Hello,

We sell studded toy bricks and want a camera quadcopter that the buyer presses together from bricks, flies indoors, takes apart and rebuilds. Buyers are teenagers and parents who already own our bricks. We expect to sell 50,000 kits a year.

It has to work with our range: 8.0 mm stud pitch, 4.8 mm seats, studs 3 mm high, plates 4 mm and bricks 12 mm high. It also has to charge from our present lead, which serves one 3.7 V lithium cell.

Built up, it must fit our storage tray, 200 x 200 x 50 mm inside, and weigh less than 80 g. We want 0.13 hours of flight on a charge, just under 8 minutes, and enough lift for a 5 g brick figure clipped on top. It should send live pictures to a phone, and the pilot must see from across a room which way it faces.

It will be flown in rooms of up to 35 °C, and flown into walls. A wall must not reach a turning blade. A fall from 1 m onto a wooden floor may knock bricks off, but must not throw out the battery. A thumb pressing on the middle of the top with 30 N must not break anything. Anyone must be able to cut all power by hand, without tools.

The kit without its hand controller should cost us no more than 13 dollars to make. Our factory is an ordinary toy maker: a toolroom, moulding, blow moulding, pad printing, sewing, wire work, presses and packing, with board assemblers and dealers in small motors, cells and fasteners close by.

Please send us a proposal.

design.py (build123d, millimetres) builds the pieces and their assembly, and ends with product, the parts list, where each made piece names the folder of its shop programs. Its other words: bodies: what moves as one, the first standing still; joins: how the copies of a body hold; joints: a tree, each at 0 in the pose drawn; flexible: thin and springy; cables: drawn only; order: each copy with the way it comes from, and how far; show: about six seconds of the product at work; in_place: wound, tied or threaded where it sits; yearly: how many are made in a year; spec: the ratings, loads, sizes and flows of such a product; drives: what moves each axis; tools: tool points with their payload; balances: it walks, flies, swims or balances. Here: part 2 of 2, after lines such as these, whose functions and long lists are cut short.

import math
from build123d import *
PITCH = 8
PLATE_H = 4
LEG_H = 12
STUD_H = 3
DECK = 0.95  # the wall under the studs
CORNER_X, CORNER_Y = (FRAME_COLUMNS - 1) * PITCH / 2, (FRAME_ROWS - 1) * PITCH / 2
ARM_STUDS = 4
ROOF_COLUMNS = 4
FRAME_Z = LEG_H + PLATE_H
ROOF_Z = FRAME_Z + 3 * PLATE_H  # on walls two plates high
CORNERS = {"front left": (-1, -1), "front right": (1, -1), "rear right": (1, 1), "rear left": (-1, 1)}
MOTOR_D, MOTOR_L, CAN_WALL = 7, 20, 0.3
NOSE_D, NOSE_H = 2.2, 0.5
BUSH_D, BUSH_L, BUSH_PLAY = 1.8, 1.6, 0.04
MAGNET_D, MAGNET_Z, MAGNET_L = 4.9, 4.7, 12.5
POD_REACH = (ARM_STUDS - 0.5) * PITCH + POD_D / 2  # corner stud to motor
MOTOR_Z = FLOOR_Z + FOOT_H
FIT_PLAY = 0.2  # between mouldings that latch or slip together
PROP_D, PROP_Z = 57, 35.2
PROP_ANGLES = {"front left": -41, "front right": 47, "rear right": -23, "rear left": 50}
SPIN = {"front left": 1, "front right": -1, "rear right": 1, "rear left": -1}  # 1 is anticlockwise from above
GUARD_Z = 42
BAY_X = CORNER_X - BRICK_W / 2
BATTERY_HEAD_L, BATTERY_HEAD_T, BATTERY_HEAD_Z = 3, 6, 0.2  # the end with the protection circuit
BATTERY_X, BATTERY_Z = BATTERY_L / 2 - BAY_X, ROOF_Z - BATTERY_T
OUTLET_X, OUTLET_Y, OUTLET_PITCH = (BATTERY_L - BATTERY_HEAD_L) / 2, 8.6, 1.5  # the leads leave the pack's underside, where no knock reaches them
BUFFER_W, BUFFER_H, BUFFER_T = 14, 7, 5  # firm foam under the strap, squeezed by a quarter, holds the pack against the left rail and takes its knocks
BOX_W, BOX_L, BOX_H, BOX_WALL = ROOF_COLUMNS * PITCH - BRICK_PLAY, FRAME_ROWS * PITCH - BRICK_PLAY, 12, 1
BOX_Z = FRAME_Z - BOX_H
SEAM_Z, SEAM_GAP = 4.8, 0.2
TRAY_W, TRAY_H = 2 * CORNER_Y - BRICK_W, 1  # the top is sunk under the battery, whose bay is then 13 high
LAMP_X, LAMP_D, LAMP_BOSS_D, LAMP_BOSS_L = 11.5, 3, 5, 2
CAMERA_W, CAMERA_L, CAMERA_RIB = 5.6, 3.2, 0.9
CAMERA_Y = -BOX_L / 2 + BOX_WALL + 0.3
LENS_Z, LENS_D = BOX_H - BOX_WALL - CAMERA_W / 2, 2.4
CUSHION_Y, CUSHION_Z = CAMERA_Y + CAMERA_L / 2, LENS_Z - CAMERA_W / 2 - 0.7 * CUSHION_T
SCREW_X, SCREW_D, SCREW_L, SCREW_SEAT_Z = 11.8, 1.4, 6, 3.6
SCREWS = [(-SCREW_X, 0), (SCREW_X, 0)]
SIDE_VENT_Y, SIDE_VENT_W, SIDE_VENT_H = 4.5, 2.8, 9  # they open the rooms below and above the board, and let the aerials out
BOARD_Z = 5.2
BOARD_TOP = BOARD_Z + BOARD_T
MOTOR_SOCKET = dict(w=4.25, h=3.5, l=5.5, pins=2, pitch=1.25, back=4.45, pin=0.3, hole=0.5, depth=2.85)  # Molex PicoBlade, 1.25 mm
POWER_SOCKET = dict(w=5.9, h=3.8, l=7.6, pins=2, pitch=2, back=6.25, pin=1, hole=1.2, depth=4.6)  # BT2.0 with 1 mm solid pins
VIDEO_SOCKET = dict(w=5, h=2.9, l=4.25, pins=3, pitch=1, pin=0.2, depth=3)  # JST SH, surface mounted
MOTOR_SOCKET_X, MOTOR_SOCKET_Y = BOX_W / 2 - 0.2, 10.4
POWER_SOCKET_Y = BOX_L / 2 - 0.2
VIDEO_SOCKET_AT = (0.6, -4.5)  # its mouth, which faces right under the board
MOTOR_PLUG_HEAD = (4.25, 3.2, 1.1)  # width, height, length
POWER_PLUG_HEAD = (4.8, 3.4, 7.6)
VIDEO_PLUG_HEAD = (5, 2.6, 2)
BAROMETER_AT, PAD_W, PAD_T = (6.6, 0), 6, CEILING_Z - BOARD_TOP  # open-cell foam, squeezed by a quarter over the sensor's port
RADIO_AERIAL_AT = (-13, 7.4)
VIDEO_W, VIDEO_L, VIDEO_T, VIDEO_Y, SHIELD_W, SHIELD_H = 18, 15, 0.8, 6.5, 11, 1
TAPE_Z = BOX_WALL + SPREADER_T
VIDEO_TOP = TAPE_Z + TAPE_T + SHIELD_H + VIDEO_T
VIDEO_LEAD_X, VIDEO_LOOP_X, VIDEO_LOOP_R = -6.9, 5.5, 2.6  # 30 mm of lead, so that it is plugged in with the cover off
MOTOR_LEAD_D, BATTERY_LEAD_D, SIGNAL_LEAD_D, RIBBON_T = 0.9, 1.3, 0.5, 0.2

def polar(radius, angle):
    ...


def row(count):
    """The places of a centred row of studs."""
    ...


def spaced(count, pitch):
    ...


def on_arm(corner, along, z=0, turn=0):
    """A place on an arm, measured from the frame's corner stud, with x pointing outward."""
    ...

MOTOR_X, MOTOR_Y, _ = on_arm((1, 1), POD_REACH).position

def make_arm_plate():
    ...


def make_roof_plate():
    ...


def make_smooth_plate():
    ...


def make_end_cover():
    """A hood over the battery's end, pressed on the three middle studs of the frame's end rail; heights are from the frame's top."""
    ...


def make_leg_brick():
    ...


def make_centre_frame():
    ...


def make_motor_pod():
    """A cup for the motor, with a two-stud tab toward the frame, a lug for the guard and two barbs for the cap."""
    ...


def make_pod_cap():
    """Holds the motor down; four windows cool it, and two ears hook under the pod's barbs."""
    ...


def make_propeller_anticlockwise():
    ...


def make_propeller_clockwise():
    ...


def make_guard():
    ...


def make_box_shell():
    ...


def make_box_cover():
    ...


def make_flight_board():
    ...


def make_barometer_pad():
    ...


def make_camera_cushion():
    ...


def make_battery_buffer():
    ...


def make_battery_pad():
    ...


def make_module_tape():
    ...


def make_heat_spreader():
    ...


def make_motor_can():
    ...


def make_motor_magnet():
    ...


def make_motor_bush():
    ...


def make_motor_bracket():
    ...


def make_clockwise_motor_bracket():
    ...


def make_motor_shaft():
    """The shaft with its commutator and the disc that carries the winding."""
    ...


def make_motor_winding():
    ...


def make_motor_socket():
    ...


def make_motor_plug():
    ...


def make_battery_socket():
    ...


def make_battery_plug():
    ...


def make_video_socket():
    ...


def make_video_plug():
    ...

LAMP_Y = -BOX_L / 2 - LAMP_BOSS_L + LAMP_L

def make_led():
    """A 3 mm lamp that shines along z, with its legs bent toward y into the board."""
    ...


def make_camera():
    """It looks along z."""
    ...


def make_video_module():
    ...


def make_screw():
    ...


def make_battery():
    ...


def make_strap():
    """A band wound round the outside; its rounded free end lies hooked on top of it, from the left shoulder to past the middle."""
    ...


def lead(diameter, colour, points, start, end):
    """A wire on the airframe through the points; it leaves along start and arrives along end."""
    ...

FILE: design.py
# The way of each motor's leads from under the pod to its plug, for the rear right quarter
MOTOR_LEAD_WAYS = {
    "front left": [(45.5, 35, 9.2), (41.5, 26, 9.2), (36, 17.5, 9), (29, 13, 8.6), (22, 11, 7.6)],
    "front right": [(46.5, 35, 9.2), (42, 26, 9.6), (36, 17.5, 10), (29, 13, 9.8), (22, 11, 8)],
    "rear right": [(44.5, 36, 8), (45, 29, 7), (42.3, 22, 6), (36.7, 16.5, 6), (26, 11.5, 7)],
    "rear left": [(48.6, 36, 7.6), (51, 30, 6), (47.7, 22.5, 5.6), (40, 16.3, 5.6), (27, 11.5, 6.8)],
}


def motor_leads(name):
    (sx, sy), wires = CORNERS[name], []
    plug_z, bend = BOX_Z + BOARD_Z - MOTOR_SOCKET["h"] / 2, 5.5 * MOTOR_LEAD_D
    drop = [Vector(MOTOR_X, MOTOR_Y - bend + dy, FRAME_Z + MOTOR_Z + dz) for dy, dz in (polar(bend, a) for a in (0, -65))]
    way = [*drop, *map(Vector, MOTOR_LEAD_WAYS[name]), Vector(MOTOR_SOCKET_X + MOTOR_PLUG_HEAD[2], MOTOR_SOCKET_Y, plug_z)]
    sides = [Vector(-1, 0, 0), *((c - a).cross(Vector(0, 0, 1)).normalized() for a, c in zip(way, way[2:])), Vector(0, 1, 0)]
    for apart, colour in zip(spaced(2, MOTOR_SOCKET["pitch"]), ("black", "white") if SPIN[name] > 0 else ("red", "blue")):
        points = [p + side * apart * (1 if p is way[-1] else 0.8) for p, side in zip(way, sides)]
        wires.append(lead(MOTOR_LEAD_D, colour, [(sx * p.X, sy * p.Y, p.Z) for p in points], (0, 0, -1), (-sx, 0, 0)))
    return wires


def battery_leads():
    plug_y, plug_z = POWER_SOCKET_Y + POWER_PLUG_HEAD[2], BOX_Z + BOARD_TOP + POWER_SOCKET["h"] / 2
    # down through the frame's floor and under the rear rail, then round to the plug
    bend, outlet_z = 4 * BATTERY_LEAD_D, BATTERY_Z + BATTERY_HEAD_Z
    drop = lambda k: [(BATTERY_X + OUTLET_X + k * OUTLET_PITCH / 2, OUTLET_Y + bend + dy, outlet_z + dz) for dy, dz in (polar(bend, a) for a in (180, 210, 240, 270))]
    red = [*drop(1), (19, 20.5, 11.9), (15.8, 28, 11.9), (6, 35, 11.9), (-1, plug_y, plug_z)]
    black = [*drop(-1), (17.5, 20.3, 11.9), (14.5, 27, 11.9), (7, 33.3, 11.9), (1, plug_y, plug_z)]
    return [lead(BATTERY_LEAD_D, colour, way, (0, 0, -1), (0, -1, 0)) for colour, way in (("red", red), ("black", black))]


def video_leads():
    """The video module's lead, looped under the board to its plug, and the camera's ribbon through the board's notch."""
    (mouth_x, mouth_y), front = VIDEO_SOCKET_AT, VIDEO_Y - VIDEO_L / 2
    module, plug_z, loop_y = BOX_Z + VIDEO_TOP - VIDEO_T / 2, BOX_Z + BOARD_Z - VIDEO_SOCKET["h"] / 2, mouth_y - VIDEO_LOOP_R
    wires = []
    for apart, colour in zip(spaced(VIDEO_SOCKET["pins"], VIDEO_SOCKET["pitch"]), ("yellow", "black", "red")):
        turn = lambda x, angles: [(x + dx, loop_y + dy, module) for dx, dy in (polar(VIDEO_LOOP_R + apart, a) for a in angles)]
        way = [(VIDEO_LEAD_X - apart, front, module), *turn(VIDEO_LEAD_X + VIDEO_LOOP_R, (180, 225, 270)), *turn(VIDEO_LOOP_X, (270, 315, 0, 45, 90)), (mouth_x + VIDEO_PLUG_HEAD[2], mouth_y + apart, plug_z)]
        wires.append(lead(SIGNAL_LEAD_D, colour, way, (0, -1, 0), (-1, 0, 0)))
    back, floor = CAMERA_Y + CAMERA_L, BOX_Z + TAPE_Z + 0.4
    way = [(back, BOX_Z + LENS_Z), (back + 1, BOX_Z + LENS_Z - 1), (back + 1, floor + 1.2), (back + 2.2, floor), (back + 4, floor), (front - 2, floor), (front - 0.3, floor), (front + 0.8, module - VIDEO_T / 2)]
    return [*wires, lead(RIBBON_T, "orange", [(0, y, z) for y, z in way], (0, 1, 0), (0, 0, 1))]


def aerials():
    """Two quarter waves of some 30 mm leave by opposite side vents and end free behind the strap, with box and battery between them."""
    module, rail = BOX_Z + VIDEO_TOP - VIDEO_T / 2, FRAME_Z - 1.5
    radio = [(*RADIO_AERIAL_AT, BOX_Z + BOARD_TOP), (-13.4, 6.8, 11.6), (-15, 5.2, 12.4), (-18, SIDE_VENT_Y, 12.4), (-23, SIDE_VENT_Y, 13), (-27, 2.6, 14), (-CORNER_X, -2, rail), (-CORNER_X, -9, rail)]
    # the video aerial is a coaxial lead whose screen ends inside the wall
    video = [(VIDEO_W / 2, SIDE_VENT_Y, module), (BOX_W / 2, SIDE_VENT_Y, module + 0.6), (20.5, SIDE_VENT_Y, 10.4), (25.5, 2.6, 13.2), (CORNER_X, -3, rail), (CORNER_X, -9, rail)]
    return [lead(SIGNAL_LEAD_D, "grey", radio, (0, 0, 1), (0, -1, 0)), lead(SIGNAL_LEAD_D, "grey", video, (1, 0, 0), (0, -1, 0))]


if __name__ == "__main__":
    arm_plate, roof_plate, smooth_plate, leg_brick = make_arm_plate(), make_roof_plate(), make_smooth_plate(), make_leg_brick()
    pod, cap, anticlockwise, clockwise = make_motor_pod(), make_pod_cap(), make_propeller_anticlockwise(), make_propeller_clockwise()
    can, magnet, bush, bracket, shaft, winding = make_motor_can(), make_motor_magnet(), make_motor_bush(), make_motor_bracket(), make_motor_shaft(), make_motor_winding()
    motor_socket, motor_plug, led, screw = make_motor_socket(), make_motor_plug(), make_led(), make_screw()
    end_cover = make_end_cover()

    arm_middle = (ARM_STUDS - 1) * PITCH / 2
    pods = [on_arm(corner, POD_REACH, FRAME_Z) for corner in CORNERS.values()]
    motors, clockwise_motors = ([place * Location((0, 0, MOTOR_Z)) for place, name in zip(pods, CORNERS) if SPIN[name] == hand] for hand in (1, -1))
    bushes = [Location((0, 0, z)) for z in (MAGNET_Z, MOTOR_L + NOSE_H - BUSH_L)]
    clockwise_bracket = make_clockwise_motor_bracket()
    hubs = {name: Location((sx * MOTOR_X, sy * MOTOR_Y, PROP_Z), (0, 0, PROP_ANGLES[name])) for name, (sx, sy) in CORNERS.items()}
    roof = [Location((x, 0, ROOF_Z), (0, 0, 90)) for x in row(ROOF_COLUMNS)]
    box = Location((0, 0, BOX_Z))
    motor_ports = [box * Location(Plane((sx * MOTOR_SOCKET_X, sy * MOTOR_SOCKET_Y, BOARD_Z), x_dir=(sx, 0, 0), z_dir=(0, 0, -1))) for sx, sy in CORNERS.values()]
    power_port = box * Location((0, POWER_SOCKET_Y, BOARD_TOP), (0, 0, 90))
    video_port = box * Location((*VIDEO_SOCKET_AT, BOARD_Z), (180, 0, 0))

    assembly = Compound(children=[
        Location((0, 0, FRAME_Z)) * make_centre_frame(),  # Centre frame-1
        *[on_arm(corner, arm_middle, LEG_H) * arm_plate for corner in CORNERS.values()],  # Arm plate
        *[on_arm(corner, arm_middle, FRAME_Z + PLATE_H, 180) * arm_plate for corner in CORNERS.values()],  # Arm plate
        *[Location((0, y, FRAME_Z + level * PLATE_H)) * arm_plate for level in (1, 2) for y in (-CORNER_Y, CORNER_Y)],  # Arm plate
        *[place * roof_plate for place in roof[1:3]],  # Roof plate
        *[place * smooth_plate for place in roof[::3]],  # Smooth plate
        *[Location((0, 0, FRAME_Z + PLATE_H), (0, 0, turn)) * end_cover for turn in (0, 180)],  # End cover
        *[on_arm(corner, arm_middle) * leg_brick for corner in CORNERS.values()],  # Leg brick
        *[place * pod for place in pods],  # Motor pod
        *[place * cap for place in pods],  # Pod cap
        *[place * can for place in motors],  # Motor can
        *[place * magnet for place in motors],  # Motor magnet
        *[place * seat * bush for seat in bushes for place in motors],  # Motor bush
        *[place * bracket for place in motors],  # Motor bracket
        *[place * shaft for place in motors],  # Motor shaft
        *[place * winding for place in motors],  # Motor winding
        *[place * can for place in clockwise_motors],  # Clockwise motor can
        *[place * magnet for place in clockwise_motors],  # Clockwise motor magnet
        *[place * seat * bush for seat in bushes for place in clockwise_motors],  # Clockwise motor bush
        *[place * clockwise_bracket for place in clockwise_motors],  # Clockwise motor bracket
        *[place * shaft for place in clockwise_motors],  # Clockwise motor shaft
        *[place * winding for place in clockwise_motors],  # Clockwise motor winding
        hubs["front left"] * anticlockwise,  # Black propeller B-1
        hubs["front right"] * clockwise,  # Black propeller A-1
        hubs["rear right"] * anticlockwise,  # Red propeller B-1
        hubs["rear left"] * clockwise,  # Red propeller A-1
        Location((0, 0, GUARD_Z)) * make_guard(),  # Guard-1
        box * make_box_shell(),  # Box shell-1
        box * make_box_cover(),  # Box cover-1
        *[box * Location((x, y, SCREW_SEAT_Z), (180, 0, 0)) * screw for x, y in SCREWS],  # Box screw
        box * Location((0, 0, BOARD_Z)) * make_flight_board(),  # Flight board-1
        box * Location((*BAROMETER_AT, BOARD_TOP)) * make_barometer_pad(),  # Barometer pad-1
        box * Location((0, CUSHION_Y, CUSHION_Z)) * make_camera_cushion(),  # Camera cushion-1
        box * Location((0, 0, BOX_WALL)) * make_heat_spreader(),  # Heat spreader-1
        box * Location((0, VIDEO_Y, TAPE_Z)) * make_module_tape(),  # Module tape-1
        box * Location((0, VIDEO_Y, VIDEO_TOP)) * make_video_module(),  # Video module-1
        video_port * make_video_socket(),  # Video socket-1
        video_port * make_video_plug(),  # Video plug-1
        box * Location((0, CAMERA_Y, LENS_Z), (90, 0, 0)) * make_camera(),  # Camera-1
        *[box * Location((x, LAMP_Y, SEAM_Z), (90, 0, 0)) * led for x in (-LAMP_X, LAMP_X)],  # LED
        *[place * motor_socket for place in motor_ports],  # Motor socket
        *[place * motor_plug for place in motor_ports],  # Motor plug
        power_port * make_battery_socket(),  # Battery socket-1
        power_port * make_battery_plug(),  # Battery plug-1
        Location((0, 0, FRAME_Z - TRAY_H)) * make_battery_pad(),  # Battery pad-1
        Location((BAY_X, 0, FRAME_Z + DECK + BUFFER_H / 2), (0, -90, 0)) * make_battery_buffer(),  # Battery buffer-1
        Location((BATTERY_X, 0, BATTERY_Z)) * make_battery(),  # Battery-1
        Location((0, 0, FRAME_Z)) * make_strap(),  # Strap-1
    ])

RED, BLACK = "#e01c34 plastic", "#1c1c1e plastic"
MOTOR = "coreless brushed motor 720, 7 x 20, 3.7 V 8 W, 45000 rpm unloaded"
# Two motors of each hand: the name of their pieces, and what is ordered
MOTORS = {1: ("Motor", f"{MOTOR}, anticlockwise (CCW), with white and black 26 AWG leads"), -1: ("Clockwise motor", f"{MOTOR}, clockwise (CW), with red and blue 26 AWG leads")}
MOTOR_PARTS = {"can": ("steel", "nickel", 1.1), "magnet": ("steel", "blackened steel", 1.1), "bush": ("sintered bronze", "bronze", 0.02), "bracket": ("PA6", "white plastic", 0.06), "shaft": ("steel", "steel", 0.2), "winding": ("copper", "copper", 0.5)}
PROPELLERS = dict(zip(CORNERS, ("Black propeller B-1", "Black propeller A-1", "Red propeller B-1", "Red propeller A-1")))
ARMS = list(enumerate(CORNERS, 1))
ABOVE, BELOW = [0, 0, 1], [0, 0, -1]


def copies(name, *numbers):
    return [f"{name}-{n}" for n in numbers]


def motor_part(n, part, more=0):
    """That part of the motor on arm n; the hands alternate round the craft."""
    return f"{MOTORS[SPIN[dict(ARMS)[n]]][0]} {part}-{(n + 1) // 2 + more}"


def motor_parts(n):
    return [motor_part(n, part) for part in MOTOR_PARTS] + [motor_part(n, "bush", 2)]


def put(names, way, travel):
    return {"put": names, "from": way, "travel": travel}


def spin(turns, seconds, yaw=0):
    return {"move": {f"{name} rotor": 360 * (turns + yaw * SPIN[name]) for name in CORNERS}, "seconds": seconds, "steady": True}


product = {
    "name": "Studded-brick camera quadcopter",
    "yearly": 50000,
    "pieces": {
        "Centre frame": {"folder": "centre_frame", "material": "ABS", "finish": RED},
        "Arm plate": {"folder": "arm_plate", "material": "ABS", "finish": BLACK},
        "Roof plate": {"folder": "roof_plate", "material": "ABS", "finish": BLACK},
        "Smooth plate": {"folder": "smooth_plate", "material": "ABS", "finish": BLACK},
        "End cover": {"folder": "end_cover", "material": "ABS", "finish": BLACK},
        "Leg brick": {"folder": "leg_brick", "material": "ABS", "finish": BLACK},
        "Motor pod": {"folder": "motor_pod", "material": "ABS", "finish": RED},
        "Pod cap": {"folder": "pod_cap", "material": "ABS", "finish": RED},
        "Black propeller A": {"folder": "propeller_clockwise", "material": "PP", "finish": BLACK},
        "Red propeller A": {"folder": "propeller_clockwise", "material": "PP", "finish": RED},
        "Black propeller B": {"folder": "propeller_anticlockwise", "material": "PP", "finish": BLACK},
        "Red propeller B": {"folder": "propeller_anticlockwise", "material": "PP", "finish": RED},
        "Guard": {"folder": "guard", "material": "PP", "finish": BLACK},
        "Box shell": {"folder": "box_shell", "material": "ABS", "finish": RED},
        "Box cover": {"folder": "box_cover", "material": "ABS", "finish": RED},
        "Flight board": {"folder": "flight_board", "material": "FR4", "finish": "green plastic"},
        "Barometer pad": {"folder": "barometer_pad", "material": "foam", "finish": "dark grey foam"},
        "Camera cushion": {"folder": "camera_cushion", "material": "foam", "finish": "dark grey foam"},
        "Battery pad": {"folder": "battery_pad", "material": "foam", "finish": "dark grey foam"},
        "Battery buffer": {"folder": "battery_buffer", "material": "foam", "finish": "dark grey foam"},
        "Module tape": {"folder": "module_tape", "material": "silicone", "finish": "light grey rubber"},  # a heat-conducting grade, 1.5 W/m K
        "Heat spreader": {"folder": "heat_spreader", "material": "aluminium 1050-H14", "finish": "aluminium"},
        **{f"{kind} {part}": {"bought": unit, "material": material, "finish": finish, "grams": grams} for kind, unit in MOTORS.values() for part, (material, finish, grams) in MOTOR_PARTS.items()},
        "Box screw": {"bought": "TAPPING 1.4x6"},
        "Video module": {"bought": "Wi-Fi video module 480p, 2.4 GHz, 3.7 V 0.9 W, with coaxial aerial and three-wire lead", "material": "FR4", "finish": "blue plastic", "grams": 1},
        "Camera": {"bought": "VGA camera module 5.6 x 5.6 with ribbon", "material": "PC", "finish": "black plastic", "grams": 0.2},
        "LED": {"bought": "blue LED lamp 3 mm, 3 V 20 mA, legs formed", "material": "PC", "finish": "clear", "grams": 0.1},
        # PicoBlade carries 1 A a contact in long housings, and 2.5 A in this two-way one on 26 AWG leads
        "Motor socket": {"bought": "Molex PicoBlade 53048-0210 connector, header with 2 terminals at 1.25 mm", "material": "PA6", "finish": "white plastic", "grams": 0.08},
        "Motor plug": {"bought": "Molex PicoBlade 51021-0200 connector, plug with 2 terminals at 1.25 mm", "material": "PA6", "finish": "white plastic", "grams": 0.05},
        "Video socket": {"bought": "JST SH SM03B-SRSS-TB connector, header with 3 terminals at 1.0 mm, 1 A", "material": "PA6", "finish": "white plastic", "grams": 0.08},
        "Video plug": {"bought": "JST SH SHR-03V-S-B connector, plug with 3 terminals at 1.0 mm, 1 A", "material": "PA6", "finish": "white plastic", "grams": 0.04},
        "Battery socket": {"bought": "BETAFPV BT2.0 connector, side-entry header with 2 solid 1.0 mm terminals, 9 A continuous, 15 A burst", "material": "PA6", "finish": "white plastic", "grams": 0.2},
        "Battery plug": {"bought": "BETAFPV BT2.0 connector, plug with 2 terminals, 9 A continuous, 15 A burst", "material": "PA6", "finish": "black plastic", "grams": 0.25},
        "Battery": {"bought": "lithium polymer pouch battery 3.7 V 910 mAh 15C, with protection circuit, thermistor and leads", "finish": "#2a2a2e plastic", "grams": 21.5},
        "Strap": {"bought": "hook-and-loop strap, back to back, 15 x 210", "material": "fabric", "finish": "#1e1e26 fabric", "grams": 1.3, "flexible": True},
    },
    "bodies": {"airframe": ["Centre frame-1"], **{f"{name} rotor": [motor_part(n, "shaft"), motor_part(n, "winding"), PROPELLERS[name]] for n, name in ARMS}},
    "joins": [
        ["Box shell-1", "Centre frame-1", "press"],
        *[[f"Arm plate-{n}", "Centre frame-1", "press"] for n in range(1, 11)],
        *[[f"Arm plate-{n + 2}", f"Arm plate-{n}", "press"] for n in (9, 10)],
        *[[cover, "Centre frame-1", "press"] for cover in copies("End cover", 1, 2)],
        *[[f"Arm plate-{n + level}", f"Motor pod-{n}", "press"] for n, _ in ARMS for level in (0, 4)],
        *[[f"Leg brick-{n}", f"Arm plate-{n}", "press"] for n, _ in ARMS],
        *[[roof, wall, "press"] for roof in copies("Roof plate", 1, 2) + copies("Smooth plate", 1, 2) for wall in copies("Arm plate", 11, 12)],
        *[[motor_part(n, "can"), f"Motor pod-{n}", "press"] for n, _ in ARMS],
        *[[f"Pod cap-{n}", f"Motor pod-{n}", "snap"] for n, _ in ARMS],
        *[["Guard-1", f"Motor pod-{n}", "snap"] for n, _ in ARMS],
        *[[PROPELLERS[name], motor_part(n, "shaft"), "press"] for n, name in ARMS],
        *[[part, "Flight board-1", "solder"] for part in copies("Motor socket", 1, 2, 3, 4) + copies("LED", 1, 2) + ["Battery socket-1", "Video socket-1"]],
        # plugs hold by their contacts and friction locks, and are pulled by hand
        *[[f"Motor plug-{n}", f"Motor socket-{n}", "press"] for n, _ in ARMS],
        ["Battery plug-1", "Battery socket-1", "press"],
        ["Video plug-1", "Video socket-1", "press"],
        # the foams, the tape and the heat spreader are self-adhesive
        ["Heat spreader-1", "Box cover-1", "glue"],
        ["Module tape-1", "Heat spreader-1", "glue"],
        ["Video module-1", "Module tape-1", "glue"],
        ["Barometer pad-1", "Box shell-1", "glue"],
        ["Battery pad-1", "Box shell-1", "glue"],
        ["Battery buffer-1", "Centre frame-1", "glue"],
        ["Camera cushion-1", "Box cover-1", "glue"],
        ["Camera-1", "Camera cushion-1", "glue"],
        ["Strap-1", "Centre frame-1", "tie"],  # it wraps box, frame and roof and hooks on itself
    ],
    "joints": [{"name": f"{name} rotor", "type": "hinge", "on": "airframe", "moves": f"{name} rotor", "at": [sx * MOTOR_X, sy * MOTOR_Y, PROP_Z], "axis": [0, 0, SPIN[name]]} for name, (sx, sy) in CORNERS.items()],
    # A rotor hovers at 19100 rpm on 1.02 mN m, and with the cell's sag reaches 24500 rpm and 0.3 N of thrust on 1.6 mN m; the speed is the motor's without a propeller
    "drives": [{"joint": f"{name} rotor", "by": [motor_part(n, "can"), motor_part(n, "shaft")], "rated": 0.001, "peak": 0.0016, "speed": 270000, "brake": False} for n, name in ARMS],
    "tools": [{"on": "Roof plate-1", "at": [0, 0, ROOF_Z + PLATE_H + STUD_H], "payload_kg": 0.005}],
    "balances": True,
    # Rail VBAT: the battery, 3.7 V, 5.5 A in hover and 9.5 A in bursts, by two 22 AWG leads to J1 (9 A, 15 A in bursts) and the 10 A fuse F1; pulling that plug isolates everything.
    #   Motors, 0.68 ohm, 2.3 A each at full throttle: low-side MOSFETs Q1 to Q4 (5 A) with flyback diodes D1 to D4 (2 A), sockets J2 to J5 (2.5 A), two 26 AWG leads each; red or white is plus, on pin 1.
    #     Shunts R12 to R15 give the controller each motor's current. It narrows the pulses to keep a start or a stall at 2.3 A, and stops all four when one stays blocked for 0.1 s.
    #   Video module, 0.25 A: switch Q5, 0.5 A fuse F2, socket J6 and three wires (plus, minus, data). It feeds the camera through the ribbon, and is switched off after three minutes at rest.
    #   Lamps D5 and D6, 7 mA each, which the controller sinks; both have their anode on the left.
    # Rail +2V8, low enough to hold when the cell sags: regulator U5, 40 mA, for controller U1, inertial sensor U2, barometer U3 and radio U4 (aerial on J7).
    # The radio works at 2470 to 2480 MHz and the video module on Wi-Fi channel 1, at the other end of the band.
    "cables": [*[wire for name in CORNERS for wire in motor_leads(name)], *battery_leads(), *video_leads(), *aerials()],
    "order": [
        {"group": "board", "steps": [
            {"put": ["Flight board-1"]},
            put(copies("Motor socket", 1, 2, 3, 4) + copies("LED", 1, 2) + ["Video socket-1"], BELOW, 10),
            put(["Battery socket-1"], ABOVE, 10),
        ]},
        {"group": "cover", "steps": [
            {"put": ["Box cover-1"]},
            put(["Heat spreader-1", "Camera cushion-1"], ABOVE, 15),
            put(["Module tape-1"], ABOVE, 15),
            put(["Video module-1", "Camera-1"], ABOVE, 15),
        ]},
        {"group": "box", "steps": [
            {"put": ["Box shell-1"]},
            put(["Barometer pad-1"], BELOW, 20),
            put(["Battery pad-1"], ABOVE, 10),
            put(["@board"], BELOW, 20),
            # the cover hangs by the video module's lead while its plug goes in
            {"put": ["Video plug-1"], "path": [[VIDEO_SOCKET["depth"] + FIT_PLAY, 0, 0], [0, 0, -15]]},
            put(["@cover"], BELOW, 20),
            put(copies("Box screw", 1, 2), BELOW, 15),
        ]},
        # each plug comes crimped to its leads: a motor's goes ahead of it through the pod's floor, the battery's down through the hole in the frame's floor
        *[{"group": f"pod {n}", "steps": [{"put": [f"Motor pod-{n}"]}, put(motor_parts(n), ABOVE, 25), put([f"Pod cap-{n}"], ABOVE, 20)]} for n, _ in ARMS],
        {"put": ["Centre frame-1"]},
        {"put": ["Battery buffer-1"], "path": [[-5, 0, 0], [0, 0, 15]]},
        put(["@box"], BELOW, 15),
        put(copies("Arm plate", 1, 2, 3, 4), BELOW, 15),
        *[put([f"@pod {n}"], ABOVE, 20) for n, _ in ARMS],
        put(copies("Arm plate", 5, 6, 7, 8, 9, 10), ABOVE, 30),
        put(copies("Arm plate", 11, 12), ABOVE, 30),
        put(copies("Leg brick", 1, 2, 3, 4), BELOW, 15),
        put(["Battery-1"], ABOVE, 25),
        *[put([roof], ABOVE, 20) for roof in ("Smooth plate-1", "Roof plate-1", "Roof plate-2", "Smooth plate-2")],
        put(copies("End cover", 1, 2), ABOVE, 20),
        put(copies("Motor plug", 1, 4), [-1, 0, 0], 8),
        put(copies("Motor plug", 2, 3), [1, 0, 0], 8),
        put(["Guard-1"], ABOVE, 30),
        put(list(PROPELLERS.values()), ABOVE, 15),
        {"put": ["Strap-1"], "in_place": "wound"},
        put(["Battery plug-1"], [0, 1, 0], 12),
    ],
    "show": [{"light": True, "seconds": 0.5}, spin(0.8, 1.3), spin(3.3, 1.4), spin(7.2, 1.4, yaw=1), spin(12, 1.4)],
    "spec": {
        "size": [175, 175, 42.6],
        "grams": 79, "volts": 3.7, "watts": 20.4, "run_hours": 0.13,
        # full thrust at each pod, and a thumb that presses a roof plate home
        "loads": [*({"on": f"Motor pod-{n}", "newtons": 0.36, "way": ABOVE} for n, _ in ARMS), {"on": "Roof plate-1", "newtons": 30, "way": BELOW}],
    },
}
